**Kick-off: self-driving disinfection robot for hospital rooms**

Our hospital-equipment dealers want a robot that disinfects wards and theatres between patients, with no cleaner in the room. It drives itself there, treats surfaces with UV-C light and dry disinfectant fog, and cleans the air while people are present. We plan 200 a year. It is a premium product: uptime matters more than the last saving.

Targets:

- It stays inside a 600 mm circle, working or travelling. Height is at most 1,450 mm travelling, so that staff see over it, and 2,000 mm working. Mass is at most 80 kg.
- UV-C comes from 600 mm above the floor or lower, and from 1,300 mm or higher, with 80 µW/cm² at 1 m on every side. Lamps are covered while it travels.
- It carries 1 litre of liquid, gives 350 g of fog an hour and cleans 70 m³ of air an hour.
- It runs on 24 V, with two hours of lamp time per charge. It recharges within eight hours on our existing dock, which supplies 6 A through two sprung contacts, 40 mm apart and 37 mm above the floor, under an infrared beacon at 160 mm.
- It travels at 0.6 m/s, climbs 5° ramps, crosses 10 mm door sills and turns within its own footprint. It holds on a ramp without power, yet staff can push it away with a flat battery.
- A person coming from any side puts the lamps out, and not by software alone.
- Spilt liquid stays away from the electrics. The outside is wiped with hospital disinfectants.
- A dealer's technician changes lamps, battery and filters on site with hand tools.

We assemble, wire and test in house, with a small machine shop. Suppliers cover castings, forgings, sheet metal, extrusions, plastics by all the usual routes, rubber, glass, springs, coatings, circuit boards and drives.

The designer's answer:

**Two heights of lamp in a short body**

The lamps have to shine from below 600 mm and above 1,300 mm, yet travel covered in a robot no taller than 1,450 mm. I choose 437 mm T8 tubes of 25 W, because two tiers of them span that range.

My first idea is one rising column with both tiers. It needs 874 mm of stroke. Stowed above a waist at 368 mm, and with a 236 mm fog head on top, it stands 1,478 mm high; raised, it reaches 2,352 mm. Both limits are broken. So only the upper three tubes rise, by 430 mm, and the lower six stay in the body.

The lower tubes need covers that open. A hinged door 144 mm wide swings out to 205 + 144 = 349 mm from the axis, or about 700 mm across. Instead I mount two tubes on the back of each of three flaps that turn 180° about their own middle. Closed, a flap is part of the body's wall. Open, its end reaches 220 mm from the axis, inside the bumpers. Its corner sweeps 75 mm about a pivot 170 mm out, which clears the plate under the column, 85 mm in radius, by about 10 mm and the neighbouring shells by 2.5 mm.

A flap turns about an upright axis, so its weight puts no torque on the drive. The geared servo's rated 2 N m gives 27 N at the flap's edge, enough to hold it against a light knock. Each flap runs in two 15 × 28 × 7 ball bearings. Its lamp lead passes through the hollow upper pivot and only twists.

**Keeping a tower on its wheels**

Two driven wheels on the centre line let the robot turn on the spot. Four castors carry the rest. They stand 177 mm out, and their 47 mm sweep just clears the skirt's inside radius of 226 mm.

Rigid drive wheels would lose grip between castors at a sill, so they are sprung. Each spring has 2.8 mm wire, 10 coils and a rate of 5.6 N/mm. Compressed 16 mm, it gives 89 N, and the arm makes that 89 × 190 / 125 = 135 N at the wheel. With the axle's own weight, the two wheels carry about 338 N of the robot's 687 N.

Separate arms are simpler, but then a sideways push first meets the castors, only 52 mm off centre: 349 × 0.052 = 18 N m. I weld both arms to a cross tube, so that the wheels rise together and brace the robot on their whole 380 mm track. That adds 338 × 0.19 = 64 N m.

On a 5° ramp the robot needs 60 N, plus about 14 N of rolling drag. That is 2.8 N m at each 150 mm wheel, against 7.5 N m rated. The spring brakes give 4.8 N m a wheel, 128 N in all, and hold to about 10°. A pull knob at the rear releases both by Bowden cable, without power.

The 9 kg battery lies low, on a 4.76 mm steel chassis plate. Turned pillars carry an aluminium waist plate. Six slotted profiles stand on that and carry a top plate. The body's covers bear none of this load, so they can come off for service.

**Raising the head**

The column is one aluminium extrusion, 166 mm across, with three lamp channels. A plate under it runs on three 12 mm ground posts in ball bushings. With the column up, these sit just below the top plate, where the posts are stiffest against a push on the head.

I estimate 110 N for column, lamps and filled head. A screw would lift it too, but it would also drive the head down on a hand. I use a toothed belt and a self-locking worm motor. At 200 N on a 19.1 mm pitch radius it needs 3.8 N m, and the stroke takes 14 s. A one-way clutch in the pulley lets the motor lift but only lets the column sink, so a trapped hand meets the column's weight and can lift it off.

One coiled cord inside the column feeds its lamps and the head. The other looms climb between the posts, through grommets.

**Liquid above electronics**

The tank sits in the head, because fog should start high. It is rotomoulded in HDPE, which stands peroxide and comes out as one closed body. To the wick holes it holds about π × 12.4² × 2.5 cm³ = 1.2 litres. Nine mesh atomisers plug in from above, and one fan blows air round all of them.

What spills under the lid runs to a spout at the rear and drips into a gutter in the deck. From there a hose leads it past all the electrics to the floor. The boards are varnished, since the 2 mm gaps at the flaps' ends have no seal.

**People in the room**

Three radars at 120° each see 150°, so their fields meet 0.6 to 0.7 m from the robot's axis and overlap beyond that. Their contacts, in series, feed the coils of two relays, also in series, in the lamp supply. With the radars alone, the relays would close again on somebody who is in the room but no longer seen. So the coils' current also runs through a second contact of each relay, and once open they need a start pulse. The motion board gives it only when staff restart the run by radio from outside the room. It passes the radars' contacts too, and a capacitor, so that a stuck output can't bridge the second contacts for good. No software stands between a person and dark lamps. The atomisers and fan hang on the same supply. A locked key switch can feed them past the radars, only for a fog that is safe among people. The stop button opens the main contactor.

Two bumpers, front and rear, halt the wheels at a touch. Each spans half the circle, so that they meet: at 118° each they would leave 62° open on each side, where someone could be squeezed against a door frame unfelt.

**Covers for 200 a year**

Injection tools for half-metre covers don't pay at this volume. The large curved covers are vacuum formed in 3 mm ASA, and the plain cylindrical shells and flap skins are laser cut flat and bent hot. Small repeated pieces differ: 1,800 nozzle bezels and 2,400 skin bosses a year justify moulds. Brackets and trays are laser cut and bent. Plastic blocks, tabs and ducts are printed.

**Assembly and service**

It is built from the chassis up: castors, axle and tub, mid deck, waist, base cover, column, flaps, top plate, trays, body covers, then the head. Front cover, battery and flap tubes go in last. Two screws release the front cover and bare the wheel driver and contactor. The battery slides out behind a magnetic hatch and a retainer with two screws. Tubes twist out of their holders, and filter drawers pull out by hand.

**Check**

The wider stance with its lower handle, asked for below, isn't in the model that follows yet, and holds up its release.

- Circle of 600 mm: met, 520 mm over the bumpers, and 590 mm with the wider stance.
- Height: met, 1,298 mm stowed and 1,728 mm raised.
- Mass: met by budget, 70 kg.
- Lamp heights: met, with glass from about 500 mm to 1,460 mm. Between the tiers, from about 900 to 1,080 mm, no lamp shines.
- 80 µW/cm² all round: to be tested. One tube with its reflector should give about 90 at 1 m.
- Lamps covered in travel: met.
- Liquid: met, 1.2 litres. Fog: I expect 400 g/h; to be tested.
- Air: I expect 80 m³/h from two plasma units; to be tested, together with the ozone they give off, as people breathe it.
- 24 V and lamp time: met by calculation, 1,024 Wh × 0.8 / 300 W for lamps, ballasts and computer = 2.7 h.
- Recharge: met by calculation, 40 Ah / 6 A = 6.7 h with the computer off. The contacts and docking eye sit at the dock's heights, and the contacts' 18 mm faces, 41.5 mm apart, meet its pair at 40 mm.
- Speed: met, 0.7 m/s. Ramp, turning and holding: met by calculation.
- Pushing with a flat battery: expected on the level, with the brakes released by hand, but the gearboxes' drag is to be tested; missed up a 5° ramp, where the 74 N needed at the handle would lift the castors. The cure stands under the weak spots.
- Sills of 10 mm: forward, the front castors carry about 190 N, less 0.26 of the push F, which the arms' low pivot and the height of the castors' axles take off them. F = (190 − 0.26 F) × tan 47° gives about 159 N, against at least 203 N of grip at a friction of 0.6. The drive wheels' own climb needs a friction of at least tan 30° = 0.58, which is tight. Both have to be tested. Astern I expect only about 7 mm: missed, so it turns round and crosses forward.
- Lamps out for a person on any side: met in the circuit; detection through the covers, and close to the flaps, where the radars' fields don't yet meet, is to be tested. The relays stay open until the run is restarted from outside the room, so a false alarm ends a run, and each new spot needs its own restart, as the radars take passing walls for people. Whether that suits the wards is still to be asked of the dealers.
- Spills and wiping: the drain path is there, but drops from the head land only about 4 mm inside the edge of the deck's hollow. With the column up, a lean of 0.5° uses that up (472 mm × tan 0.5°), so the hollow must reach further out; splashing, leakage and the covers' life under UV-C are to be tested. Wiping isn't shown: alcohol can craze the acrylic sensor band and light ring, so the hospitals' disinfectants must be listed and tried on every outer plastic, and what cracks must change material.
- Service with hand tools: met.

Weak spots remain. About 52 N on the handle lifts a pair of castors (349 N × 0.154 m / 1.03 m, with the castors trailing), so by hand it is for level floors. A brisk push could tip it, so the castors must stand 35 mm further out and the handle come down to 0.7 m: 349 × 0.189 / 0.7 = 94 N. That widens the robot to 590 mm and shades a strip of the rear lamps. The handle must also stand 15 mm further out, clear of the rear flap, whose corner swings to 170 + 75 = 245 mm. At the head, 1.2 m up, 349 × 0.189 / 1.2 = 55 N still lifts a pair; how much ballast the chassis needs against that has to be worked out, and pushes higher up have to be tested. Still to be worked out are the wider base, from skirt and chassis to cover, lidar slot and dock contacts, and a fixing for the lower handle. A safety edge feels little at its very ends, so touches at the two seams between the bumpers have to be tested. Some like plugs on the boards are kept apart by lead length and labels, not by keys; those that do harm when swapped must get plugs of another size.

design.py (build123d, millimetres) builds the pieces and their assembly, and ends with product, the parts list, where each made piece names the folder of its shop programs. Its other words: bodies: what moves as one, the first standing still; joins: how the copies of a body hold; joints: a tree, each at 0 in the pose drawn; stops: copies that meet at the end of a range; couples: gears, screws, belts and cables; rolls: how it runs on the floor; springs: their two ends; cables: drawn only; order: each copy with the way it comes from, and how far; show: about six seconds of the product at work; along: threaded on before the wire is fixed; yearly: how many are made in a year; spec: the ratings, loads, sizes and flows of such a product; drives: what moves each axis; tools: tool points with their payload. Part 1 of 5:

FILE: design.py
import functools
import math

from build123d import *

# Bearings (angles round the robot) count from the front, -y, toward +x. A profile is a list of (r, z) or (r, z, corner radius).

# Stock and threads
MIRROR_T, TRAY_T, SPINE_T, SHEET_T, CHASSIS_T, PLATE_T, THICK_T = 0.76, 1.52, 1.9, 3.04, 4.76, 6.35, 7.94
PITCH = {3: 0.5, 4: 0.7, 5: 0.8, 6: 1, 8: 1.25, 10: 1.5}
CLEAR = {3: 3.4, 4: 4.5, 5: 5.5, 6: 6.6, 8: 9, 10: 11}
CLINCH_HOLE, SMALL_CLINCH_HOLE, LARGE_CLINCH_HOLE, STANDOFF_HOLE, STANDOFF_H, INSERT_HOLE = 5.4, 4.2, 6.4, 4.2, 8, 5
SEAT_FIT, DOWEL_GRIP = 0.01, 0.02  # a bearing's turning ring is so much tight, its standing ring so much loose
MAGNET, GLAND, GLAND_HOLE, SMALL_WAY = (10, 3), (20, 1.5), 20.5, 19
X, Y, UP, DOWN, AHEAD = (1, 0, 0), (0, 1, 0), (0, 0, 1), (0, 0, -1), (0, -1, 0)

# Covers
WALL, SEAM, BOND, GROWTH = 3, 0.2, 0.15, 1  # BOND: the glue line; GROWTH: room under a shell that warms
BASE_R, BODY_R, COLUMN_R, HEAD_R = 250, 205, 83, 185
SKIRT_R, SKIRT_Z, TUB_Z, BAND_Z, COVER_Z, BAND_T = 229, 20, 54, 105, 140, 2
BUMPER_Z, BUMPER_H, BUMPER_T, BUMPER_ARC, BUMPER_CORNER = 69, 23, 10, 180, 7
SLOT_Z0, SLOT_Z1, SLOT_ARC, SLOT_END_R, SLOT_PATH_R = 243, 271, 138, 50, 270  # lidar slot
SLOT_BACK, LINER_R, LINER_FLANGE, SLOT_END_X, SLOT_END_TIP = [(45, -174), (229, -53)], 237.5, 23, 206, -116
SPLIT_Y, SPLIT_Z, SEAM_TABS, COVER_SCREW, COVER_SCREW_L = -30, 185, (20, 60, 300, 340), (213.5, 257), 30  # seams of the front cover, and its screw at each end of the slot
INLET_Z, INLET_D, INLET_PITCH, INLET_RINGS = 295, 6, 8, 5  # each air cleaner's round grille in the waist
HOOD_R, HOOD_AT, HOOD_BLEND = 92, (0, -149, 262), 30
FLAPS, SECTORS, SIDES = (60, 180, 300), (0, 120, 240), (120, 240)
WINDOW_Z0, WINDOW_Z1, WINDOW_ARC = 380, 1000, 44  # the body is parted at the windows' sill and lintel
SHELL_ARC, RING_ARC = 120 - WINDOW_ARC, 359.9
SHOULDER_Z, DECK_Z, DISH_Z, DECK_HOLE, DECK_NOTCH = 1060, 1085, 1066, 172, -160
NOSE_W, NOSE_Z, NOSE_CORNER, NOSE_EDGE, NOSE_BACK, NOSE_DRAFT = 220, 488, 92, 16, -172, 2
CROWN_Y, DOOR_Z, BROW_Z, DOOR_GAP = 210, 813, 973, 0.4  # axis of the nose's crown; seams of the service door
STOP_Z, STOP_WELL, PANEL_HOLE, BUTTON_Z = 1030, (52, 12), 22.3, 905  # 22 mm panel devices
CAMERA_Z, CAMERA_SLOT, CAMERA_BEVEL, PANEL_SCREW_Z, LOCK_AT, CATCH_Z = 668, (16, 80), (7, 4), (556, 730), (-186, 826), 940
HATCH_Z, HATCH_ARC, HATCH_SLIT, VENT_Z, VENT_D, VENT_PITCH, VENT_GRID = 448, 36, 10, 463, 5.5, 10, (13, 11)
NECK_Z, RING_Z0, RING_Z1, LID_TOP, LID_SPHERE, LID_FLAT, CAP_R, CAP_TOP = 1492, 1621, 1643, 1712, 290, 1704.5, 66, 1728
INTAKE_ROWS, INTAKE_COUNT, INTAKE_D = range(1536, 1573, 9), 40, (5, 4.5, 4, 3.5, 3)
DRAIN_Z, DRAIN, LUG_AT, LUG = 1567, (8, 5, 14), 30, (5, 1498, 1513, 13)  # the drain: tube, bore, hole; a lug: how proud, foot, top, arc
COLLAR, GUTTER_R, GUTTER_AT, DECK_SPOUT, CUP = (89.5, 92.5, 10), 98, 144, (7, 4, 16), (22, 32, 8)  # the deck's gutter; spout: tube, bore, length; cup: across, high, stem
HOSE, HOSE_END, BARB, HOSE_WAY = (7, 5), 30, (5.6, 3.6, 12), 12.1  # the gutter's hose ends inside the skirt
HANDLE_Y, HANDLE_R, HANDLE_BAR, HANDLE_AT, HANDLE_SCREWS = 20, 228, (9.525, 25.4), 103, (-10, 10)
HANDLE_SPACER, SPACER_SEAT = (12, CLEAR[6], 5), 200
SWITCHES_AT, SWITCH_Z, SONAR_AT, SONAR_Z, DOCK_EYE_Z, DOCK_WINDOW = (152, 208), 292, (142, 218), 208, 160, (10.5, 24)  # main switch and the brakes' release knob
BAY_W, BAY_Z = 188, 272  # the battery's hatch at the rear
BAY_SLOT, BAY_SLOT_Z = (40, 4), 263
TUB = [(0, TUB_Z), (BASE_R - 2, TUB_Z, 12), (BASE_R, BAND_Z)]
COVER = [(BASE_R, COVER_Z), (BASE_R - 1.5, 227, 60), (BODY_R + 1, 323, 130), (BODY_R, WINDOW_Z0)]
DECK = [(BODY_R, WINDOW_Z1), (BODY_R - 1.5, DECK_Z, 14), (140, DECK_Z, 20), (104, DISH_Z, 12), (0, DISH_Z)]
CROWN = [(423, NOSE_Z - 20), (448, 955, 300), (447, 1002, 22), (393, DECK_Z, 26), (0, DECK_Z)]
CONE = [(0, NECK_Z), (COLUMN_R, NECK_Z, 4), (COLUMN_R + 0.6, 1523, 34), (HEAD_R - 1, 1599, 28), (HEAD_R, RING_Z0)]
BROW = [(92, BROW_Z, 18), (96, 1038, 30), (NOSE_W / 2 + 2, SHOULDER_Z)]  # half of the white brow, seen from the front

# Chassis and running gear
CHASSIS_R, CHASSIS_Z = 244, 120
CHASSIS_TOP = CHASSIS_Z + CHASSIS_T
WHEEL_D, WHEEL_W, TRACK, AXLE_Z, AXLE_D, GEAR_RATIO, GEAR_BOLTS, GEAR_PILOT = 150, 36, 380, 75, 14, 30, 50, 38
ARM_X, ARM_PIVOT, ARM_SWING, ARM_PIN_D, BUSH_D, MOTOR_SLOT = 160, (-125, 38), 4.5, 12, 14, 16
ARM_BLOCK, ARM_FOOT, ARM_FOOT_SCREW, CROSS_TUBE, CROSS_TUBE_AT = (133, 159, 24), (68, 10), 26, (31.75, 2), (-62, 56)
SPRING_AT, SPRING_SEAT, SPRING_D, SPRING_WIRE, SPRING_FREE, SPRING_COILS = (137, 65), 58, 25, 2.8, 78, 10  # the drive wheels carry half the robot's weight, for grip at door sills
SPRING_ROD, BUMP_Z, DROOP_Z = (14, 8), 79, 31
CASTORS, CASTOR_H, CASTOR_D, CASTOR_W, CASTOR_TRAIL = [(52, -169), (-52, -169), (52, 169), (-52, 169)], 80, 63, 24, 15  # as far fore and aft as their sweep inside the skirt allows
BRAKE_MID, LEVER_PIVOT, LEVER_EYE, RELEASE_PULL, BOWDEN_BEND = -126, 30, 68, 12, 45  # the brakes' hand levers, the stroke of their knob, and the radius of its cable's bends
PILLAR_CIRCLE, PILLAR_D, BLOCKS_AT = 300, 19.05, range(30, 360, 60)
TUB_BLOCK_R, TUB_EAR, RANGERS, RANGER_R, CONTACTS, CONTACT_Z = 219, 7, (15, 60, 120, 240, 300, 345), 222, (175, 185), 37
BATTERY, BATTERY_BACK, TERMINAL, GAUGE_SOCKET, TRAY_LEG, PAD, PAD_GAP = (122, 320, 120), 184, (20, 235), (42, 235), (7.1, 18), (100, 30, 6), 4
RETAINER_W, RETAINER_SCREW, HATCH_MAGNETS = 172, (76, 168), [(54, 162), (74, 226)]
DRIVER_AT, CONTACTOR_AT, FUSE_AT = (0, -176), (-104, 10), (0, 210)
DRIVER, CONTACTOR, FUSE, DOCK_EYE = (116, 60, 32), (44, 40, 52), (50, 32, 17), (20, 14, 50)
MOTOR_WAY, CONTACT_WAY, DECK_WAY, DECK_WAY_D = (112, -112), (55, 212), (110, 70), 43
RELEASE_WAY = (-DECK_WAY[0], DECK_WAY[1])
MID_R, MID_TOP, SERVO_HATCH = 223, SLOT_Z1 + SHEET_T, (100, 70)
COVER_LUG_Y, COVER_LUG_W, DRIVER_Z = -36, 13, CHASSIS_Z + TRAY_LEG[1]
LIDAR_Y, LIDAR_D, LIDAR_SCREWS, LINER_SCREWS = -201, 50, [(34, -180), (-34, -180)], [(24, -160), (-24, -160), (130, -101), (-130, -101), (190, -61), (-190, -61)]
SPEAKER, SPEAKER_AT, AIR_SENSOR, AIR_SENSOR_AT, GRILLE_R, GRILLE = (70, 44, 20), 33, (76, 34, 18), -33, 186, (7, 4, 7, 4)  # columns, rows, pitch, holes
POWER_BOARD, MOTION_BOARD, HEAD_BOARD, BOARD_T, BOARD_MARGIN = (160, 110), (120, 150), (120, 50), 1.6, 5

# Frame; places in a sector are given for the front one
FRAME_R, FRAME_Z0, FRAME_Z1, TOP_FRONT = 199, 368, 1013, -178
FRAME_TOP = FRAME_Z1 + PLATE_T
POST, POST_AT, GUIDE_D, GUIDE_Y, LOOM_AT, LOOM_HOLE = 20, (90, -160), 12, -107, (52, -116), 25
POST_FACE = POST_AT[1] - POST / 2
TAB_AT, TAB_ARC, TAB_LAP, COVER_BLOCK_AT, COVER_BLOCK_R = 34.7, 4.5, 22, 22.5, 192.5
DECK_POSTS, DECK_POST_R, DECK_POST_D = (42, 138, 222, 318), 168, 12.7
TRAY_Y, TRAY_Z, TRAY_SCREW_Z, TRAY_WAY_Z = -136, (385, 990), (410, 690, 965), (648, 862)
TRAY_WAY, COIL_AT, WAIST_OPENING = (34, 50, 10), (0, 50), (80, -2, 70)
LID_SEAL, LID_SEAL_ROOM, LID_GAP, LID_SCREW_LAP = (3.5, 1.5), (80.5, -56, 71), 1, 11  # foam: width and thickness; what it fences in
GUIDE_SPIGOT, GUIDE_FLOAT = (8, 6, 5), 0.5  # a guide post's foot: across, long, thread; a bushing's room in the carriage
AIR_WAY, INLET_WALL, INLET_FOOT, INLET_SEAL = (50, -178, -148), 2.5, (-222, 250), (6, 3)  # under each filter: half width, front, back
PLASMA, PLASMA_Z, FILTER_SLOT = (128, 49, 230), 370, (120, 381, 444)
COMPUTER, COMPUTER_Z, MOTION_Z, RADIO, RADIO_Z = (128, 170, 44), 790, 760, (70, 50, 20), 768
FRONT_TRAY_Y, FRONT_TRAY_Z, FRONT_TRAY_SCREW_Z = -186, (572, 796), (600, 775)
KEY_AT, KEY_L = (-48, 830), 24  # the fog's key switch, behind the service door
CAMERA, RADAR, RADAR_Z, FRONT_RADAR_Z, RETURN_LIP = (26, 92, 25), (40, 40, 22), 935, 598, (440, 960)

# Lift
STROKE, CARRIAGE_Z, GUIDE_BUSH, BUSH_BOLTS, BUFFER = 430, 925, (26, 84, 35, 6), 36, (20, 10)  # ball bushing: diameter, length, square flange
COLUMN_Z = CARRIAGE_Z + THICK_T
STOP_TUBE_L = CARRIAGE_Z - STROKE - GUIDE_BUSH[3] - BUFFER[1] - FRAME_Z0
PULLEY_Y, PULLEY_Z, BELT_SPAN, PULLEY_TEETH, BELT_PITCH, BELT_W, BELT_T = -160, 402, 565, 24, 5, 15, 1.9  # HTD 1250-5M
PULLEY_R = round(PULLEY_TEETH * BELT_PITCH / 2 / math.pi - 0.57, 2)
IDLER_Z, BELT_BACK = PULLEY_Z + BELT_SPAN, PULLEY_Y + PULLEY_R + BELT_T
CLAMP, CLAMP_SCREWS, CLAMP_BOLTS = (40, 11, 46), [(13, 887), (-13, 887), (13, 903), (-13, 903)], (-12, 12)
WORM_X, WORM_BOLTS, WORM_FOOT, FORK_W, FORK_Z, FORK_SCREWS = 22, 14, [(-17, -148), (-17, -172)], 26, 1000, (-151, -169)
LIFT_SWITCH_X, LIFT_SWITCH_Z = -30, (CARRIAGE_Z + THICK_T / 2, CARRIAGE_Z + THICK_T / 2 - STROKE)
COLUMN_WALL, FLOOR_T, CHANNEL, CHANNEL_FLOOR, PORT_R, PORTS = 2.4, 4.5, (44, 69), 38.24, 73.5, [a + b for a in FLAPS for b in (-17, 17)]

# Lamps and flaps; a flap's own origin lies on its axis, lamps toward -y
TUBE_D, TUBE_L, TUBE_CAP, PIN_SPAN, HOLDER_H, HOLDER_T, HOLDER_GAP = 26, 437, 20, 12.7, 30, 10, 1  # T8 tube, G13 cap; the gap takes the longest tube, tilted
COLUMN_TUBE_Z, COLUMN_MIRROR_Z, COLUMN_MIRROR_SCREWS = 1260, (1015, NECK_Z - 1), [(x, z) for x in (-16.5, 16.5) for z in (1167, 1385)]
FLAP_R, FLAP_ARC, FLAP_GAP, FLAP_NOSE, FLAP_TUBE_X, FLAP_TUBE_Z = 170, 41, 2, 50, 36, 700
FLAP_Z0, FLAP_Z1, FLAP_MID = WINDOW_Z0 + FLAP_GAP, WINDOW_Z1 - FLAP_GAP, (WINDOW_Z0 + WINDOW_Z1) / 2
MIRROR = [(70, -18), (54, 4), (19, 4), (8, -14)]
RAMP_W, RAMP_H, RAMP_FOOT, RAMP_SCREWS = 98, 58, (-36, -27), [(41, -32), (-41, -32)]
SPINE_Y, SPINE_W, SPINE_SCREWS = MIRROR[1][1] + MIRROR_T, 112, [(34, 17), (-34, 17)]
SKIN_BOSS_D, SKIN_BOSS_X, SKIN_BOSS_Z = 12, 45, (FLAP_MID - 180, FLAP_MID + 180)
BALLAST, BALLAST_EAR, COLUMN_BALLASTS, BRACKET_Z, BRACKET_SCREWS = (30, 140, 17), 9, (1150, 1335), (1060, 1460), [(0, 1242), (0, 1432)]
PIVOT_BOLTS, HOUSING_BOLTS, SERVO_BOLTS, FLAG_R, FLAG_D, SERVO_HEX, HOUSING_D, HOUSING_DEEP = 28, 47, 19, 45, 6, 8, 36, 20

# Fog head
HEAD_PLATE_R, HEAD_PLATE_Z, HEAD_POST_R, HEAD_POST_D, NECK_SCREW_Z = 179, 1606, 72.1, 15.875, 1502
HEAD_PLATE_TOP = HEAD_PLATE_Z + SPINE_T
FAN, FAN_BOLTS, LID_BOSS_R, HEAD_BOARD_Y, HEAD_WAY = (80, 25), 71.5, 158, 106, (40, 150)
NOZZLES, NOZZLE_TILT, NOZZLE_HOLE, WICK_D, WICK_L, GROMMET_D = range(20, 360, 40), 25.5, 38, 10, 61, 14
NOZZLE_NECK, NOZZLE_SOCKET, FAN_COLLAR, HEAD_WAY_BORE = 16, (6.4, -10), (7, 5), 6.4
TANK_Z, TANK_TOP, TANK_MOUTH, CAP_THREAD, TANK_FOOT_R = 1623, 1676.5, 66, (60, 2), 100
LEVEL, LEVEL_AT, HEAD_SEAL = (28, 14.5), (58, 40), (176.3, 183.1, 5)
TANK = [(0, TANK_Z), (127, TANK_Z, 8), (128, TANK_Z + 26, 8), (70, TANK_TOP, 20), (0, TANK_TOP)]


def sin(angle):
    return math.sin(math.radians(angle))


def cos(angle):
    return math.cos(math.radians(angle))


def tan(angle):
    return math.tan(math.radians(angle))


def polar(r, bearing):
    return r * sin(bearing), -r * cos(bearing)


def turned(bearing, x, y):
    """The point (x, y) carried round the robot's axis."""
    return x * cos(bearing) - y * sin(bearing), x * sin(bearing) + y * cos(bearing)


def both(points):
    """Each point and its mirror image in x."""
    return [(side * p[0], *p[1:]) for p in points for side in (1, -1)]


def mirrored(half):
    """A whole outline from its right half."""
    return [*half, *[(-p[0], *p[1:]) for p in half[::-1] if p[0]]]


def axis_at(point, way):
    """A place at the point, with its z along the way."""
    return Plane(point, z_dir=way).location


def outline(points):
    """A face through corners (u, v) or (u, v, radius)."""
    corners, edges, runs = [Vector(p[0], p[1]) for p in points], [], []
    for k, p in enumerate(points):
        here = corners[k]
        back, on = (corners[k - 1] - here).normalized(), (corners[(k + 1) % len(points)] - here).normalized()
        radius, half = p[2] if len(p) > 2 else 0, back.get_angle(on) / 2
        if radius > 0:
            reach = radius / tan(half)
            runs.append((here + back * reach, here + (back + on).normalized() * (radius / sin(half) - radius), here + on * reach))
        else:
            runs.append((here,))
    for run, following in zip(runs, runs[1:] + runs[:1]):
        if len(run) == 3:
            edges.append(Edge.make_three_point_arc(*run))
        if (following[0] - run[-1]).length > 1e-6:
            edges.append(Edge.make_line(run[-1], following[0]))
    face = Face(Wire(edges))
    return face if face.normal_at().Z > 0 else -face


def inset(points, depth):
    """An open profile moved to its left by depth, with its corner radii."""
    ways = [(Vector(b[0], b[1]) - Vector(a[0], a[1])).normalized() for a, b in zip(points, points[1:])]
    moved = []
    for k, p in enumerate(points):
        before, after = ways[max(k - 1, 0)], ways[min(k, len(ways) - 1)]
        shift = Vector(-before.Y - after.Y, before.X + after.X) * (depth / (1 + before.dot(after)))
        radius = max(p[2] - math.copysign(1, before.cross(after).Z) * depth, 0) if len(p) > 2 else 0
        moved.append((p[0] + shift.X, p[1] + shift.Y, radius))
    return moved


def run_on(points, length):
    """A profile whose ends off the axis run straight on."""
    def end(p, q):
        way = (Vector(p[0], p[1]) - Vector(q[0], q[1])).normalized() * (length if p[0] else 0)
        return p[0] + way.X, p[1] + way.Y
    return [end(points[0], points[1]), *points[1:-1], end(points[-1], points[-2])]


def radius_at(points, z):
    """Radius of a profile's straight run at a height."""
    a, b = next((a, b) for a, b in zip(points, points[1:]) if min(a[1], b[1]) <= z <= max(a[1], b[1]) and a[1] != b[1])
    return a[0] + (b[0] - a[0]) * (z - a[1]) / (b[1] - a[1])


def revolved(points, arc=360):
    """A closed (r, z) outline turned about z; an arc is centred on the front, and a full turn closes at the rear."""
    start = Plane.XZ.rotated((0, 0, 90 if arc == 360 else -90 - arc / 2))
    return Solid.revolve(start * outline(points), arc, Axis.Z)


def drum(points, depth=0, past=5):
    """All that lies inside a profile, or inside its wall of that depth; open ends run on by past."""
    line = inset(run_on(points, past + depth), depth)
    return revolved([*([(0, line[0][1])] if points[0][0] else []), *line, *([(0, line[-1][1])] if points[-1][0] else [])])


def prism(points, start, end, plane=Plane.XY):
    """An outline on a plane, from start to end along its normal."""
    return Solid.extrude(plane.offset(start) * outline(points), plane.z_dir * (end - start))


def block(x0, x1, y0, y1, z0, z1):
    return Solid.make_box(abs(x1 - x0), abs(y1 - y0), abs(z1 - z0), Plane((min(x0, x1), min(y0, y1), min(z0, z1))))


def layer(z0, z1):
    return block(-400, 400, -400, 400, z0, z1)


def rod(d, start, end, at=(0, 0), plane=Plane.XY):
    """A cylinder along the plane's normal."""
    return Solid.make_cylinder(d / 2, abs(end - start), Plane(plane.from_local_coords((*at, min(start, end))), plane.x_dir, plane.z_dir))


def rods(d, start, end, points, plane=Plane.XY):
    return [rod(d, start, end, p, plane) for p in points]


def bore(d, point, way, length):
    return Solid.make_cylinder(d / 2, length, Plane(point, z_dir=way))


def cut(*tools):
    add(list(tools), mode=Mode.SUBTRACT)


def keep(tool):
    add(tool, mode=Mode.INTERSECT)


def pad(points, start, end, plane=Plane.XY, mode=Mode.ADD):
    """Extrudes an outline in the piece that is being built."""
    extrude(plane.offset(start) * outline(points), end - start, dir=plane.z_dir, mode=mode)


def spin(points):
    """Revolves a closed (r, z) outline in the piece that is being built."""
    revolve(Plane.XZ.rotated((0, 0, 90)) * outline(points), Axis.Z)


def oblong(u0, u1, v0, v1, radius=0):
    return [(u0, v0, radius), (u1, v0, radius), (u1, v1, radius), (u0, v1, radius)]


def band(r0, r1, z0, z1, arc=360):
    return revolved(oblong(r0, r1, z0, z1), arc)


def folded(points, t, radius=None):
    """Section of a sheet of thickness t that lies to the left of the points, bent at an inner radius of t unless one is given."""
    turns = [(Vector(*b) - Vector(*a)).cross(Vector(*c) - Vector(*b)).Z for a, b, c in zip(points, points[1:], points[2:])]
    face = [points[0], *[(*p, (radius or t) + (t if turn > 0 else 0)) for p, turn in zip(points[1:], turns)], points[-1]]
    return [*face, *inset(face, t)[::-1]]


def circle_of(d, bearings, centre=(0, 0)):
    return [(centre[0] + d / 2 * sin(a), centre[1] - d / 2 * cos(a)) for a in bearings]


def in_sectors(points, sectors=SECTORS):
    return [turned(a, *p) for a in sectors for p in points]


def on_cover(profile, z, bearing=0, centre=0):
    """The point of a profile's straight run at that height, and the way out of it."""
    r, rise = radius_at(profile, z), radius_at(profile, z + 0.5) - radius_at(profile, z - 0.5)
    x, y = polar(r, bearing)
    return Vector(x, y + centre, z), Vector(*polar(1, bearing), -rise).normalized()


def hole(at, along, d, depth, **more):
    """A drilled hole; more: countersink, ream."""
    return {"at": tuple(at), "along": tuple(along), "d": d, "depth": depth, **more}


def tap(at, along, size, depth, pitch=None):
    lead = pitch or PITCH[size]
    return hole(at, along, round(size - lead + 0.01, 1), depth + 3 * lead, tap=size, tap_depth=depth, **({"pitch": pitch} if pitch else {}))


def taps(points, z, size, depth, along=DOWN, pitch=None):
    return [tap((*p, z), along, size, depth, pitch) for p in points]


def sunk(at, along, size, depth):
    """Clearance hole for an ISO 10642 screw."""
    return hole(at, along, CLEAR[size], depth, countersink=round(2.24 * size + 0.04, 1))


def drill(holes, lead=1.5):
    """Cuts drilled, reamed, tapped and countersunk holes in the piece that is being built."""
    tools = []
    for h in holes:
        r, depth = h.get("ream", h["d"]) / 2, h["depth"]
        top = h.get("countersink", h.get("tap", 2 * r)) / 2
        side = [(top, 0), (r, top - r)] if "countersink" in h else [(top, h["tap_depth"]), (r, h["tap_depth"])] if "tap" in h else []
        tip = depth + r / tan(59)
        tools.append(axis_at(h["at"], h["along"]) * revolved([(0, -lead), (top, -lead), *side, (r, depth), (0, tip)]))
    if tools:
        cut(*tools)


FRONT, SIDE = Plane.XZ, Plane.YZ  # FRONT: (x, z), its normal toward -y; SIDE: (y, z), its normal toward +x


# The outer bodies that the covers are cut from; depth 0 is the outside, WALL the inside.

@functools.cache
def cover_body(depth, past=5):
    """The base, its waist and the hood over the lidar."""
    with BuildPart() as body:
        add([drum(COVER, depth, past), Pos(*HOOD_AT) * Rot(0, 0, 90) * Solid.make_sphere(HOOD_R - depth)])
        fillet(body.faces().filter_by(GeomType.SPHERE).edges(), HOOD_BLEND + depth)
    return body.part.solid()


def slot_line(depth):
    """Back wall of the lidar slot, in plan."""
    half = [(*SLOT_BACK[0], 30), run_on(SLOT_BACK, 60)[1]]
    return inset([*[(-p[0], *p[1:]) for p in half[::-1]], *half], depth)


def slot_body(depth):
    """The lidar's field of view: a floor, and a back wall with draft."""
    levels = [(z, depth + (z - SLOT_Z0) * tan(4)) for z in (SLOT_Z0 - depth, SLOT_Z1 + 2)]
    faces = [Pos(0, 0, z) * outline([*slot_line(d), (300, -270), (-300, -270)]) for z, d in levels]
    return Solid.make_loft([face.outer_wire() for face in faces], ruled=True)


def crown_body(depth):
    return Pos(0, CROWN_Y) * drum(CROWN, depth)


def nose_outline(depth):
    half = NOSE_W / 2 - depth
    return mirrored([(half, NOSE_Z + depth, NOSE_CORNER - depth), (half, DECK_Z + 30)])


@functools.cache
def nose_body(depth):
    """The raised nose: a drafted U under a crowned face, with a round edge."""
    back = NOSE_BACK + 50 + depth
    with BuildPart() as nose:
        extrude(FRONT.offset(-back) * outline(nose_outline(depth - (back - NOSE_BACK) * tan(NOSE_DRAFT))), 130, dir=AHEAD, taper=NOSE_DRAFT)
        keep(crown_body(depth))
        rim = [e for e in nose.edges() if e.center().Y < back - 1 and (abs(e.center().X) > NOSE_W / 2 - 14 or e.center().Z < NOSE_Z + NOSE_CORNER / 2)]
        fillet([e for e in rim if abs(e.tangent_at(0.5).Y) < 0.9 or e.center().Z > DOOR_Z], NOSE_EDGE - depth)
    return nose.part.solid()


def brow_field(gap):
    """The white part of the nose, seen from the front."""
    corner = [(0, BROW_Z), *BROW, (NOSE_W / 2 + 10, SHOULDER_Z), (NOSE_W / 2 + 10, DECK_Z + 10)]
    return mirrored(inset(corner, -gap)[1:])


@functools.cache
def lid_body(depth, past=5):
    """The head's lid: a short drafted rim that rounds into a spherical crown, flat under the cap."""
    with BuildPart() as lid:
        add(drum([(HEAD_R, RING_Z1), (HEAD_R - 3, LID_FLAT), (0, LID_FLAT)], depth, past))
        keep(Pos(0, 0, LID_TOP - LID_SPHERE) * Rot(0, 0, 90) * Solid.make_sphere(LID_SPHERE - depth))
        fillet(lid.edges().filter_by(GeomType.CIRCLE).filter_by(lambda e: e.is_closed).sort_by(Axis.Z)[-2], 6 - depth)
    return lid.part.solid()


# Base covers

TUB_OPENING = 2 * SKIRT_R + 0.2
BUMPER_LEAD_Z, LIGHT_LEAD_Z, LEAD_HOLE = BUMPER_Z + BUMPER_H / 2, TUB_Z - 3, 4
TUB_HOLES = [hole(p, -way, LEAD_HOLE, 5) for p, way in (on_cover(TUB, BUMPER_LEAD_Z, a) for a in (0, 180))]
LIGHT_LEADS = (177, 183)
SKIRT_HOLES = [*[(a, CONTACT_Z, 12.2) for a in CONTACTS], *[(a, LIGHT_LEAD_Z, LEAD_HOLE) for a in LIGHT_LEADS]]


def make_base_tub():
    with BuildPart() as part:
        add(drum(TUB))
        cut(drum(TUB, WALL), rod(TUB_OPENING, 0, BAND_Z))
        keep(layer(TUB_Z, BAND_Z))
        drill(TUB_HOLES)
    return part.part


def make_sensor_band():
    """Smoked window for the rangers, open at the rear seam."""
    with BuildPart() as part:
        add(band(BASE_R - WALL, BASE_R - WALL + BAND_T, BAND_Z + BOND, COVER_Z - SEAM, RING_ARC))
    return part.part


def make_skirt():
    with BuildPart() as part:
        add(band(SKIRT_R - WALL, SKIRT_R, SKIRT_Z, TUB_Z + WALL, RING_ARC))
        cut(*[bore(d, (*polar(SKIRT_R - 10, a), z), (*polar(1, a), 0), 20) for a, z, d in SKIRT_HOLES])
    return part.part


def make_tub_block():
    """Bonded across tub and band; its ear is screwed to the chassis from below, so that the tub drops off."""
    inner, low, ear = inset(TUB, WALL), BAND_Z - 14, CHASSIS_Z - TUB_EAR
    with BuildPart() as part:
        add(revolved([(TUB_BLOCK_R - 6, ear), (TUB_BLOCK_R + 6, ear), (radius_at(inner, low) - 4, low), (radius_at(inner, low), low), (BASE_R - WALL, BAND_Z), (BASE_R - WALL, CHASSIS_Z), (TUB_BLOCK_R - 6, CHASSIS_Z)], 6))
        cut(rod(CLEAR[4], ear, CHASSIS_Z, (0, -TUB_BLOCK_R)))
    return part.part


def cover_port(bearing, z):
    return on_cover(COVER, z, bearing)


def inlet_holes(bearing):
    """Rings of holes round one in the middle, all drilled the same way."""
    face, out = cover_port(bearing, INLET_Z)
    jig = Plane(face + out * 6, (*polar(1, bearing + 90), 0), out)
    spots = [(0, 0), *[polar(ring * INLET_PITCH, 60 * k / ring) for ring in range(1, INLET_RINGS + 1) for k in range(6 * ring)]]
    return [hole(jig.from_local_coords(p), -out, INLET_D, 15) for p in spots]


COVER_HOLES = [*[hole(p, -way, d, 6) for (p, way), d in (*[(cover_port(a, SWITCH_Z), PANEL_HOLE + 0.2) for a in SWITCHES_AT], *[(cover_port(a, SONAR_Z), 12.2) for a in SONAR_AT])],
               *[h for a in SIDES for h in inlet_holes(a)]]


def cover_opening(gap=0):
    return block(-300, 300, -300, SPLIT_Y - gap, SPLIT_Z + gap, WINDOW_Z0)


def make_base_cover():
    """A ring at its foot, open at the rear for the battery's hatch; above that, the rear half."""
    with BuildPart() as part:
        add(drum(COVER))
        cut(drum(COVER, WALL, 8))
        keep(layer(COVER_Z, WINDOW_Z0))
        cut(cover_opening(), block(-BAY_W / 2, BAY_W / 2, 0, 300, COVER_Z - 1, BAY_Z))
        drill(COVER_HOLES)
    return part.part


def make_front_cover():
    """Two screws let it off forward, and bare lidar, air sensor, speaker, wheel driver, contactor and two flap servos."""
    with BuildPart() as part:
        add(cover_body(0))
        cut(cover_body(WALL, 8))
        keep(cover_opening(DOOR_GAP))
        cut(band(SLOT_PATH_R - SLOT_END_R, SLOT_PATH_R, SLOT_Z0, SLOT_Z1, SLOT_ARC), *rods(2 * SLOT_END_R, SLOT_Z0, SLOT_Z1, both([polar(SLOT_PATH_R, SLOT_ARC / 2)])))
    return part.part


def make_seam_tab():
    """Bonded behind the base cover's ring; the front cover's lower edge lies on it."""
    low, top = SPLIT_Z - 16, SPLIT_Z + 12
    face = lambda z: radius_at(inset(COVER, WALL), z) - 0.1
    with BuildPart() as part:
        add(revolved([(face(low) - WALL, low), (face(low), low), (face(top), top), (face(low) - WALL, top)], 6))
    return part.part


INLET_SCREWS = both([(AIR_WAY[0] + 9, (AIR_WAY[1] + AIR_WAY[2]) / 2)])
INLET_SLOPE = [(AIR_WAY[2], FRAME_Z0 - PLATE_T - INLET_WALL), INLET_FOOT]


def air_way(spare=0):
    half, front, back = AIR_WAY
    return oblong(-half - spare, half + spare, front - spare, back + spare, 6 + spare)


def make_inlet_duct():
    """Screwed under the waist plate, it leads room air from a grille to a filter, past the electrics."""
    half, top, t = AIR_WAY[0], FRAME_Z0 - PLATE_T, INLET_WALL
    outside, (x, y) = inset(run_on(INLET_SLOPE, 10), t), INLET_SCREWS[0]
    with BuildPart() as part:
        pad([*outside, (-280, outside[-1][1]), (-280, outside[0][1])], -half - t, half + t, SIDE)
        keep(layer(INLET_FOOT[1] - t, top))
        pad(oblong(-x - 6, x + 6, y - 7, y + 7, 4), top - t, top)
        pad([*INLET_SLOPE, (-280, INLET_FOOT[1]), (-280, top - t)], -half, half, SIDE, Mode.SUBTRACT)
        pad(air_way(), top - t, top, mode=Mode.SUBTRACT)
        keep(drum(COVER, WALL + DOOR_GAP))
        keep(rod(2 * radius_at(inset(COVER, WALL + DOOR_GAP), INLET_FOOT[1] + t), 0, top))
        cut(*rods(CLEAR[4], top - t, top, INLET_SCREWS))
    return part.part


def make_inlet_seal():
    """Foam between waist plate and air cleaner, squeezed by a third."""
    width, t = INLET_SEAL
    with BuildPart() as part:
        pad(air_way(width), 0, t)
        pad(air_way(), 0, t, mode=Mode.SUBTRACT)
    return part.part


RETAINER_Y = BATTERY_BACK + CHASSIS_T


def make_battery_hatch():
    """Four magnets hold it to the battery's retainer, and a notch takes a fingertip."""
    with BuildPart() as part:
        add(rods(MAGNET[0] + 4, -RETAINER_Y, -300, both(HATCH_MAGNETS), FRONT))
        keep(drum(COVER, 1))
        add(drum(COVER) - drum(COVER, WALL, 8))
        keep(block(DOOR_GAP - BAY_W / 2, BAY_W / 2 - DOOR_GAP, 0, 300, COVER_Z, BAY_Z - DOOR_GAP))
        cut(*rods(MAGNET[0] + 0.2, -RETAINER_Y, -RETAINER_Y - MAGNET[1], both(HATCH_MAGNETS), FRONT), rod(16, -200, -300, (0, DOCK_EYE_Z), FRONT))
        pad(oblong(-15, 15, COVER_Z - 5, COVER_Z + 5, 3), -300, -200, FRONT, Mode.SUBTRACT)
        pad(oblong(-BAY_SLOT[0] / 2, BAY_SLOT[0] / 2, BAY_SLOT_Z - BAY_SLOT[1] / 2, BAY_SLOT_Z + BAY_SLOT[1] / 2, BAY_SLOT[1] / 2), -300, -200, FRONT, Mode.SUBTRACT)
    return part.part


def make_dock_window():
    arc, high = DOCK_WINDOW
    z0, z1 = DOCK_EYE_Z - high / 2, DOCK_EYE_Z + high / 2
    with BuildPart() as part:
        add(revolved([(radius_at(COVER, z0), z0), (BASE_R + 1.2, z0), (BASE_R + 1.2, z1), (radius_at(COVER, z1), z1)], arc))
    return part.part


def liner_field():
    """What is left of the slot liner after trimming, in plan."""
    with BuildPart() as field:
        add(rod(2 * LINER_R, SLOT_Z0 - WALL, SLOT_Z1))
        keep(block(DOOR_GAP - SLOT_END_X, SLOT_END_X - DOOR_GAP, -300, 0, 0, SLOT_Z1))
        pad([*slot_line(LINER_FLANGE), (300, -270), (-300, -270)], 0, SLOT_Z1, mode=Mode.INTERSECT)
        cut(*rods(PILLAR_D + 3, 0, SLOT_Z1, circle_of(PILLAR_CIRCLE, (30, 330))))
    return field.part.solid()


LINER_HOLES = [hole((*p, SLOT_Z1), DOWN, CLEAR[3], 5) for p in LINER_SCREWS]


def make_slot_liner():
    """Floor and back wall of the lidar slot; its flange is screwed under the mid deck."""
    with BuildPart() as part:
        add(layer(SLOT_Z0 - WALL, SLOT_Z1))
        cut(slot_body(0))
        fillet(part.edges().filter_by(lambda e: abs(e.center().Z - SLOT_Z1) < 0.01 and math.hypot(e.center().X, e.center().Y) < BASE_R), 4)
        cut(layer(0, SLOT_Z1 - WALL) - slot_body(WALL))
        keep(liner_field())
        drill(LINER_HOLES)
    return part.part


COVER_SCREW_Y = COVER_LUG_Y - COVER_SCREW_L + 5


def slot_end(side):
    """Bonded inside the front cover, it carries the slot's floor, wall and roof on to its end, and is screwed to a lug of the mid deck."""
    with BuildPart() as part:
        add(block(SLOT_END_X, BASE_R, SLOT_END_TIP, COVER_LUG_Y, SLOT_Z0 - WALL, SLOT_Z1 + 4))
        cut(slot_body(0))
        keep(drum(COVER, WALL + BOND))
        cut(rod(CLEAR[4] + 0.5, 0, 100, COVER_SCREW, FRONT), rod(9, -COVER_SCREW_Y, 100, COVER_SCREW, FRONT))
        if side < 0:
            mirror(about=Plane.YZ, mode=Mode.REPLACE)
    return part.part


def make_left_slot_end():
    return slot_end(1)


def make_right_slot_end():
    return slot_end(-1)


def make_cover_block():
    """Bonded inside the cover's rim, screwed down to the waist plate."""
    inner, top = inset(COVER, WALL), WINDOW_Z0 - 1
    with BuildPart() as part:
        add(revolved([(COVER_BLOCK_R - 6.5, FRAME_Z0), (radius_at(inner, FRAME_Z0), FRAME_Z0), (radius_at(inner, top), top), (COVER_BLOCK_R - 6.5, top)], 4.2))
        cut(rod(CLEAR[4], FRAME_Z0, top, (0, -COVER_BLOCK_R)))
    return part.part


# Body covers

def shell(arc, z0, z1):
    return band(BODY_R - WALL, BODY_R, z0, z1, arc)


def nose_gap():
    """The front shell's opening; its edge is square to the sheet."""
    half, corner, low = BODY_R * math.asin((NOSE_W / 2 + 1.2) / BODY_R), NOSE_CORNER, NOSE_Z - 0.6
    wires = []
    for y in (150, 260):
        spot = lambda s, z: Vector(y * math.tan(s / BODY_R), -y, z)
        turns = [[spot(side * (half - corner + corner * sin(a)), low + corner - corner * cos(a)) for a in range(0, 91, 10)] for side in (1, -1)]
        tops = [spot(side * half, DECK_Z) for side in (1, -1)]
        lines = [(turns[0][-1], tops[0]), tops, (tops[1], turns[1][-1]), (turns[1][0], turns[0][0])]
        wires.append(Wire([*[Edge.make_spline(t) for t in turns], *[Edge.make_line(*line) for line in lines]]))
    return Solid.make_loft(wires, ruled=True)


def make_front_shell():
    with BuildPart() as part:
        add(shell(SHELL_ARC, WINDOW_Z0 + GROWTH, WINDOW_Z1 - SEAM))
        cut(nose_gap())
    return part.part


def make_side_shell():
    """With the air cleaner's outlet, rounded at its corners, and the notch for its filter drawer."""
    columns, rows = VENT_GRID
    vents = [(math.degrees((i - (columns - 1) / 2) * VENT_PITCH / BODY_R), VENT_Z + k * VENT_PITCH) for i in range(columns) for k in range(rows) if min(i, columns - 1 - i) + min(k, rows - 1 - k) > 1]
    with BuildPart() as part:
        add(shell(SHELL_ARC, WINDOW_Z0 + GROWTH, WINDOW_Z1 - SEAM))
        cut(band(150, 250, WINDOW_Z0, HATCH_Z, HATCH_ARC))
        cut(*[bore(VENT_D, (*polar(BODY_R - 8, a), z), (*polar(1, a), 0), 12) for a, z in vents])
    return part.part


def make_outlet_duct():
    """Bonded behind a side shell's vent; it keeps the cleaned air from turning back into the body."""
    half, z0, z1 = PLASMA[0] / 2 - 2, VENT_Z - 4.5, VENT_Z + (VENT_GRID[1] - 1) * VENT_PITCH + 4.5
    face = PLASMA[1] + TRAY_T - TRAY_Y + 0.6
    with BuildPart() as part:
        pad(oblong(-half - 2.5, half + 2.5, z0 - 2.5, z1 + 2.5, 4), face, BODY_R, FRONT)
        pad(oblong(-half, half, z0, z1, 1.5), face, BODY_R, FRONT, Mode.SUBTRACT)
        keep(rod(2 * (BODY_R - WALL - BOND), WINDOW_Z0, WINDOW_Z1))
    return part.part


TAB_SCREW = FRAME_Z1 + PLATE_T / 2 - WINDOW_Z1


def make_lap_tab():
    """Bonded behind a shell's corner; it laps behind the deck or the base cover."""
    inner, outer = FRAME_R + BOND, BODY_R - WALL - 0.1
    with BuildPart() as part:
        add(revolved([(inner, -TAB_LAP), (outer, -TAB_LAP), (outer, 0), (outer - 0.4, TAB_LAP), (inner, TAB_LAP)], TAB_ARC))
        drill([sunk((0, 0.4 + WALL - BODY_R, TAB_SCREW), Y, 3, 4)])
    return part.part

def make_filter_drawer():
    """Fingertips go in at the slit above its face, and hook into a pocket behind it."""
    width, z0, z1 = FILTER_SLOT
    back = TRAY_Y - TRAY_T - 7
    with BuildPart() as part:
        pad(oblong(0.5 - width / 2, width / 2 - 0.5, -BODY_R, back), z0, z1 - 0.6)
        keep(rod(2 * BODY_R - 2, z0, z1))
        cut(block(-width, width, -BODY_R, back - 42, HATCH_Z - HATCH_SLIT, z1))
        add(shell(HATCH_ARC - 0.4, z0, HATCH_Z - HATCH_SLIT))
        cut(block(-30, 30, -BODY_R, back - 42, HATCH_Z - HATCH_SLIT - 14, z1) & rod(2 * (BODY_R - WALL), z0, z1))
        pad(oblong(3 - width / 2, width / 2 - 3, back - 40, back - 3), z0 + 2.1, z1, mode=Mode.SUBTRACT)
        pad(oblong(8 - width / 2, width / 2 - 8, back - 35, back - 8), z0, z1, mode=Mode.SUBTRACT)
        add(block(-8, 8, back, back + 4, z0, z0 + 16))
        cut(bore(MAGNET[0] + 0.2, (0, back + 4, z0 + 8), AHEAD, MAGNET[1]))
    return part.part


def nose_wall(z0, z1):
    return (nose_body(0) & block(-150, 150, -300, NOSE_BACK, z0, z1)) - nose_body(WALL)


def crown_y(x, z):
    return CROWN_Y - math.sqrt(radius_at(CROWN, z) ** 2 - x ** 2)


PANEL_SCREWS = both([(POST_AT[0], z) for z in PANEL_SCREW_Z])
PANEL_BORE = 8.2
PANEL_HOLES = [hole((0, NOSE_BACK, NOSE_Z), UP, 28, 5)]  # a notch for the belt


def camera_outline(spare=0, z=CAMERA_Z):
    half, high = CAMERA_SLOT[0] / 2 + spare, CAMERA_SLOT[1] / 2 + spare
    return oblong(-half, half, z - high, z + high, half)


def camera_dish(depth):
    """The bevelled hollow round the camera's slot."""
    (wide, deep), (face, out) = CAMERA_BEVEL, on_cover(CROWN, CAMERA_Z, 0, CROWN_Y)
    floor = 1 + depth * tan(math.degrees(math.atan2(deep, wide)) / 2)
    levels = [(-deep - depth, floor), (2, floor + (deep + depth + 2) * wide / deep)]
    return Solid.make_loft([(Plane(face, X, out).offset(z) * outline(camera_outline(spare, 0))).outer_wire() for z, spare in levels], ruled=True)


def make_front_panel():
    with BuildPart() as part:
        add(nose_wall(NOSE_Z - 5, DOOR_Z - DOOR_GAP))
        add(camera_dish(WALL) & nose_body(0))
        cut(camera_dish(0))
        pad(camera_outline(), 150, 300, FRONT, Mode.SUBTRACT)
        cut(*rods(PANEL_BORE, 190, 300, PANEL_SCREWS, FRONT))
        drill(PANEL_HOLES)
    return part.part


def panel_seat(z):
    """Where a panel screw's head bears, sunk under the face."""
    return POST_FACE - 5 * math.floor((POST_FACE - crown_y(POST_AT[0], z) - 9) / 5) - 0.5


def bridge(z, boss=13):
    """A stiffener bonded across the inside of the nose, with a boss on each front post."""
    with BuildPart() as part:
        add(block(-POST_AT[0], POST_AT[0], -260, crown_y(POST_AT[0], z) + 10, z - 6, z + 6))
        cut(Pos(0, 5) * crown_body(WALL))
        add(rods(boss, -POST_FACE, 260, both([(POST_AT[0], z)]), FRONT))
        keep(nose_body(WALL + BOND))
    return part.part


def panel_bridge(z):
    with BuildPart() as part:
        add(bridge(z))
        cut(*rods(CLEAR[4], 150, 300, both([(POST_AT[0], z)]), FRONT), *rods(PANEL_BORE, -panel_seat(z), 300, both([(POST_AT[0], z)]), FRONT))
    return part.part


def make_lower_bridge():
    return panel_bridge(PANEL_SCREW_Z[0])


def make_upper_bridge():
    return panel_bridge(PANEL_SCREW_Z[1])


def make_door_bridge():
    """Its two magnets meet screw heads on the posts."""
    with BuildPart() as part:
        add(bridge(CATCH_Z, MAGNET[0] + 5))
        cut(block(-120, 120, POST_FACE - 4, POST_FACE, CATCH_Z - 10, CATCH_Z + 10), *rods(MAGNET[0] + 0.2, 0, 7 - POST_FACE, both([(POST_AT[0], CATCH_Z)]), FRONT))
    return part.part


def make_lock_keeper():
    """The door lock's cam turns in behind it."""
    with BuildPart() as part:
        add(block(64, 82, -260, LOCK_AT[0] - 6, DOOR_Z - 13, DOOR_Z - 1))
        keep(nose_body(WALL + BOND))
    return part.part


LOCK_OUT = Vector(cos(NOSE_DRAFT), -sin(NOSE_DRAFT), 0)
LOCK_FACE = Vector(NOSE_W / 2 - (NOSE_BACK - LOCK_AT[0]) * tan(NOSE_DRAFT), *LOCK_AT)
BUTTON_FACE, BUTTON_OUT = on_cover(CROWN, BUTTON_Z, 0, CROWN_Y)
STOP_FACE, STOP_OUT = on_cover(CROWN, STOP_Z, 0, CROWN_Y)
DOOR_HOLES = [hole(LOCK_FACE, -LOCK_OUT, 12.2, 5), hole(BUTTON_FACE, -BUTTON_OUT, PANEL_HOLE + 0.2, 5)]


def make_service_door():
    with BuildPart() as part:
        add(nose_wall(DOOR_Z + DOOR_GAP, SHOULDER_Z - 2 * DOOR_GAP))
        pad(brow_field(DOOR_GAP), 120, 300, FRONT, Mode.SUBTRACT)
        drill(DOOR_HOLES)
    return part.part


DECK_NOTCH_OUTLINE = oblong(-NOSE_W / 2 - 0.6, NOSE_W / 2 + 0.6, -280, DECK_NOTCH, 8)
HANDLE_Z = FRAME_TOP + HANDLE_BAR[1] / 2
GUTTER_DRAIN = polar(GUTTER_R, GUTTER_AT)


def handle_line(side, offset, r):
    """A point on a handle screw's axis, and the way in."""
    return Vector(*turned(side * HANDLE_AT, side * offset, -r), HANDLE_Z), Vector(*polar(-1, side * HANDLE_AT), 0)


DECK_HOLES = [*[hole(*handle_line(side, x, BODY_R - 0.7), HANDLE_SPACER[0] + 0.8, 5) for side in (1, -1) for x in HANDLE_SCREWS], *[hole((*p, DECK_Z), DOWN, CLEAR[4], 5) for p in circle_of(2 * DECK_POST_R, DECK_POSTS)],
              hole((*GUTTER_DRAIN, DISH_Z), DOWN, DECK_SPOUT[1], 5)]


def make_deck():
    with BuildPart() as part:
        add(drum(DECK))
        cut(drum(DECK, WALL), rod(DECK_HOLE, WINDOW_Z1, DECK_Z))
        keep(layer(WINDOW_Z1, DECK_Z))
        pad(DECK_NOTCH_OUTLINE, WINDOW_Z1 - 1, DECK_Z + 1, mode=Mode.SUBTRACT)
        drill(DECK_HOLES)
    return part.part


def make_brow():
    """The sloping front of the deck, with the stop button's well; a lip is bonded under the deck."""
    well, deep = STOP_WELL
    at = axis_at(STOP_FACE, STOP_OUT)
    corner = Pos(0, 0, -0.3) * (drum(DECK) & crown_body(0)) & block(96, NOSE_W / 2 + 1, -200, DECK_NOTCH - SEAM, SHOULDER_Z, DECK_Z)
    with BuildPart() as part:
        add(nose_body(0) - nose_body(WALL))
        pad(brow_field(0), -DECK_NOTCH + SEAM, 300, FRONT, Mode.INTERSECT)
        add([corner, corner.mirror(Plane.YZ)])
        pad(oblong(-NOSE_W / 2 - 0.4, NOSE_W / 2 + 0.4, -280, DECK_NOTCH - SEAM, 8), BROW_Z - 5, DECK_Z + 1, mode=Mode.INTERSECT)
        add(block(-85, 85, DECK_NOTCH - 6, DECK_NOTCH + 12, DECK_Z - 2 * WALL, DECK_Z - WALL))
        add(at * rod(well + 2 * WALL, -deep - WALL, -1.5))
        cut(at * revolved([(0, -deep - 5), (PANEL_HOLE / 2, -deep - 5), (PANEL_HOLE / 2, -deep), (well / 2 - 2, -deep, 2), (well / 2 + 0.5, 3), (0, 3)]))
    return part.part


def make_wiper():
    """Felt ring that all but closes the gap round the column."""
    with BuildPart() as part:
        spin(oblong(COLUMN_R + 0.2, COLUMN_R + 9, -3, 0))
    return part.part


def make_deck_collar():
    """Bonded round the column's opening, it makes the deck's dish a gutter of 130 ml."""
    inner, outer, high = COLLAR
    with BuildPart() as part:
        spin([(inner, 0), (outer, 0), (outer, high, 1), (inner, high, 1)])
    return part.part


def make_deck_spout():
    """Bonded under the gutter's hole; it hangs free in the drain cup, so that the deck lifts off."""
    tube, way, length = DECK_SPOUT
    with BuildPart() as part:
        spin([(way / 2, -length), (tube / 2, -length), (tube / 2, -2), (tube / 2 + 1.5, -2), (tube / 2 + 1.5, 0), (way / 2, 0)])
    return part.part


def make_drain_cup():
    """Bonded in the top plate, with a barb for the hose under it."""
    (across, high, stem), (barb, way, length) = CUP, BARB
    tip = -PLATE_T - length
    with BuildPart() as part:
        spin([(way / 2, tip), (barb / 2 - 0.3, tip), (barb / 2, tip + 3), (barb / 2, -PLATE_T), (stem / 2, -PLATE_T), (stem / 2, 0), (across / 2, 0), (across / 2, high),
              (across / 2 - 1.5, high), (across / 2 - 1.5, 5), (way / 2, 1)])
    return part.part


def bow_at(x):
    """How far out a handle screw's axis leaves the bow."""
    u, v = turned(-HANDLE_AT, 0, HANDLE_Y)
    return math.sqrt((HANDLE_R + HANDLE_BAR[0] / 2) ** 2 - (x - u) ** 2) - v


HANDLE_SINK, BOW_RISE = 0.6, 1.5  # a head lies so far under the bow's face, which rises by so much beside it
HANDLE_HOLES = [hole(*handle_line(side, x, bow_at(x) + BOW_RISE), CLEAR[6], 14, countersink=round(2.24 * 6 + 2 * (HANDLE_SINK + BOW_RISE), 1)) for side in (1, -1) for x in HANDLE_SCREWS]


def make_handle():
    """Two M6 screws at each end, in clearance holes, clamp bow, foot and spacers to a tapped block; at 12 N m their friction holds 40 N m a side."""
    thick, high = HANDLE_BAR
    with BuildPart() as part:
        add(Pos(0, HANDLE_Y) * Rot(0, 0, 180) * band(HANDLE_R - thick / 2, HANDLE_R + thick / 2, FRAME_TOP, FRAME_TOP + high, 180))
        drill(HANDLE_HOLES)
    return part.part


HANDLE_FOOT_HOLES = [hole((x, -230, 0), Y, CLEAR[6], 28) for x in HANDLE_SCREWS]
HANDLE_BLOCK = (52, 178)
HANDLE_BLOCK_BOLTS = [(x, -189) for x in (-19, 19)]
HANDLE_BLOCK_HOLES = [*[tap((x, -SPACER_SEAT, HANDLE_Z), Y, 6, 25) for x in HANDLE_SCREWS], *taps(HANDLE_BLOCK_BOLTS, FRAME_TOP, 5, 12, UP)]


def make_handle_foot(holes=HANDLE_FOOT_HOLES):
    """Fills the wedge between the deck's skirt and the bow; turned over, it serves the other side."""
    high, seat = HANDLE_BAR[1] / 2, -SPACER_SEAT - HANDLE_SPACER[2]
    with BuildPart() as part:
        pad([(-30, -260), (24, -260), (24, seat + 1.4, 1.5), (18, seat, 20), (-18, seat, 20), (-30, seat + 2.2, 1.5)], -high, high)
        keep(rod(2 * HANDLE_R - HANDLE_BAR[0], -high, high, turned(-HANDLE_AT, 0, HANDLE_Y)))
        fillet(part.edges().filter_by(Axis.Z).sort_by(Axis.Y)[:2], 1.5)
        drill(holes, 8)
    return part.part


def make_handle_block(holes=HANDLE_BLOCK_HOLES):
    """Takes the handle's screws inside the deck."""
    width, back = HANDLE_BLOCK
    with BuildPart() as part:
        pad(mirrored([(17, -SPACER_SEAT, 10), (width / 2, 2 - SPACER_SEAT, 2), (width / 2, -back, 2)]), FRAME_TOP, FRAME_TOP + HANDLE_BAR[1])
        drill(holes)
    return part.part


# Head

def nozzle_place(bearing):
    way = Vector(*polar(sin(NOZZLE_TILT), bearing), cos(NOZZLE_TILT))
    return Vector(0, 0, LID_TOP - LID_SPHERE) + way * LID_SPHERE, way


NECK_SCREWS = [(Vector(*polar(radius_at(CONE, NECK_SCREW_Z), a), NECK_SCREW_Z), Vector(*polar(1, a), 0)) for a in FLAPS]
INTAKES = [(*on_cover(CONE, z, 360 * (k + row % 2 / 2) / INTAKE_COUNT), d) for row, (z, d) in enumerate(zip(INTAKE_ROWS, INTAKE_D)) for k in range(INTAKE_COUNT)]
DRAIN_FACE, DRAIN_OUT = on_cover(CONE, DRAIN_Z, 180)
DRAIN_AT = (0, round((DRAIN_FACE - DRAIN_OUT * WALL / 2).Y, 1))
CONE_HOLES = [*[hole(p, -way, d, 4) for p, way, d in INTAKES if (p - DRAIN_FACE).length > DRAIN[2]], hole(DRAIN_FACE, -DRAIN_OUT, DRAIN[2], 4),
              *[hole(p, -way, CLEAR[4], 4) for p, way in NECK_SCREWS], *[hole((*p, NECK_Z), UP, CLEAR[5], 4) for p in circle_of(2 * PORT_R, PORTS)], hole((0, 0, NECK_Z), UP, GLAND_HOLE, 4)]
LID_HOLES = [hole(p, -way, NOZZLE_HOLE, 5) for p, way in map(nozzle_place, NOZZLES)]
LID_MOUTH = 70.6


def make_head_cone():
    """Its floor is shut, so that nothing runs down the column; the fan's air dries it."""
    with BuildPart() as part:
        add(drum(CONE))
        cut(drum(CONE, WALL))
        keep(layer(NECK_Z, RING_Z0))
        drill(CONE_HOLES)
    return part.part


def make_neck_lug():
    """Bonded to the cone on each side of the front lamp."""
    proud, z0, z1, arc = LUG
    with BuildPart() as part:
        add(band(COLUMN_R - 2, COLUMN_R + proud, z0, z1, arc))
        fillet([e for e in part.edges() if math.hypot(e.center().X, e.center().Y) > COLUMN_R - 1], 2.5)
        cut(drum(CONE, -0.05))
    return part.part


def make_drain_spout():
    """Bonded under the head plate, it leads what gets into the head out through the cone, and drips clear of it into the deck's gutter."""
    tube, way, _ = DRAIN
    with BuildPart() as part:
        add([rod(tube, DRAIN_Z - 10, HEAD_PLATE_Z, DRAIN_AT), rod(2 * tube, HEAD_PLATE_Z - 2, HEAD_PLATE_Z, DRAIN_AT)])
        cut(rod(way, DRAIN_Z - 10, HEAD_PLATE_Z, DRAIN_AT))
    return part.part


def make_head_lid():
    with BuildPart() as part:
        add(lid_body(0))
        cut(lid_body(WALL), rod(LID_MOUTH, RING_Z1, LID_TOP))
        keep(layer(RING_Z1, LID_TOP))
        drill(LID_HOLES)
    return part.part


def make_light_ring():
    with BuildPart() as part:
        add(band(HEAD_R - WALL, HEAD_R, RING_Z0 + BOND, RING_Z1 - BOND, RING_ARC))
    return part.part


BEZEL_R, BEZEL_RIM, BEZEL_AIR = 31, -1.6, (14.6, 4, 28, 6)  # air slots: radius, width, arc, count
BEZEL_TOP = [(BEZEL_R, BEZEL_RIM), (28, 9, 3), (22.5, 10, 2), (17.5, 5, 2), (10.1, 5), (10, 1, 0.6), (NOZZLE_NECK / 2 + 0.3, 1), (NOZZLE_NECK / 2 + 0.2, -1)]
BEZEL_UNDER = [(11.9, -1), (12.1, 3, 0.6), (17.2, 3, 0.6), (17.4, -4), (18.8, -4), (18.95, 3.6, 1), (23.2, 7.9, 1), (26.4, 7.3, 1.2), (BEZEL_R - 2.1, BEZEL_RIM + 0.2)]


def bezel_air():
    r, width, arc, count = BEZEL_AIR
    slot = band(r - width / 2, r + width / 2, 2.9, 7.9, arc) + rods(width, 2.9, 7.9, circle_of(2 * r, (arc / 2, -arc / 2)))
    return [Rot(0, 0, 360 * k / count) * slot for k in range(count)]


def make_nozzle_bezel():
    """A raised dish round each nozzle; the fan's air leaves through its six slots and carries the fog."""
    with BuildPart() as part:
        spin([*BEZEL_TOP, *BEZEL_UNDER])
        cut(*bezel_air())
    return part.part


CAP_Z = LID_FLAT + 0.5
CAP_SPIGOT = [(CAP_THREAD[0] / 2 - 1.5, CAP_Z - 16), (CAP_THREAD[0] / 2, CAP_Z - 14.5), (CAP_THREAD[0] / 2, CAP_Z - 4), (CAP_THREAD[0] / 2 - 1.5, CAP_Z - 4), (CAP_THREAD[0] / 2 - 1.5, CAP_Z)]
CAP_SIDE = [(CAP_R, CAP_Z), (CAP_R, CAP_Z + 12), (CAP_R - 1.5, CAP_Z + 13.5), (CAP_R - 1.5, CAP_TOP, 4)]
CAP_BORE, CAP_FLOOR, CAP_VENT = 48, CAP_TOP - 5, 2


def make_filler_cap():
    """Screws into the tank's neck; the hole vents the peroxide."""
    with BuildPart() as part:
        spin([(CAP_BORE / 2, CAP_Z - 16), *CAP_SPIGOT, *CAP_SIDE, (CAP_VENT / 2, CAP_TOP), (CAP_VENT / 2, CAP_FLOOR), (CAP_BORE / 2, CAP_FLOOR)])
    return part.part


NECK_GASKET, NECK_SQUEEZE = (80, 70, 8), 3  # the gasket has its free size, and stands midway between collar and lid
NECK_COLLAR = LID_FLAT - WALL - NECK_GASKET[2] + NECK_SQUEEZE
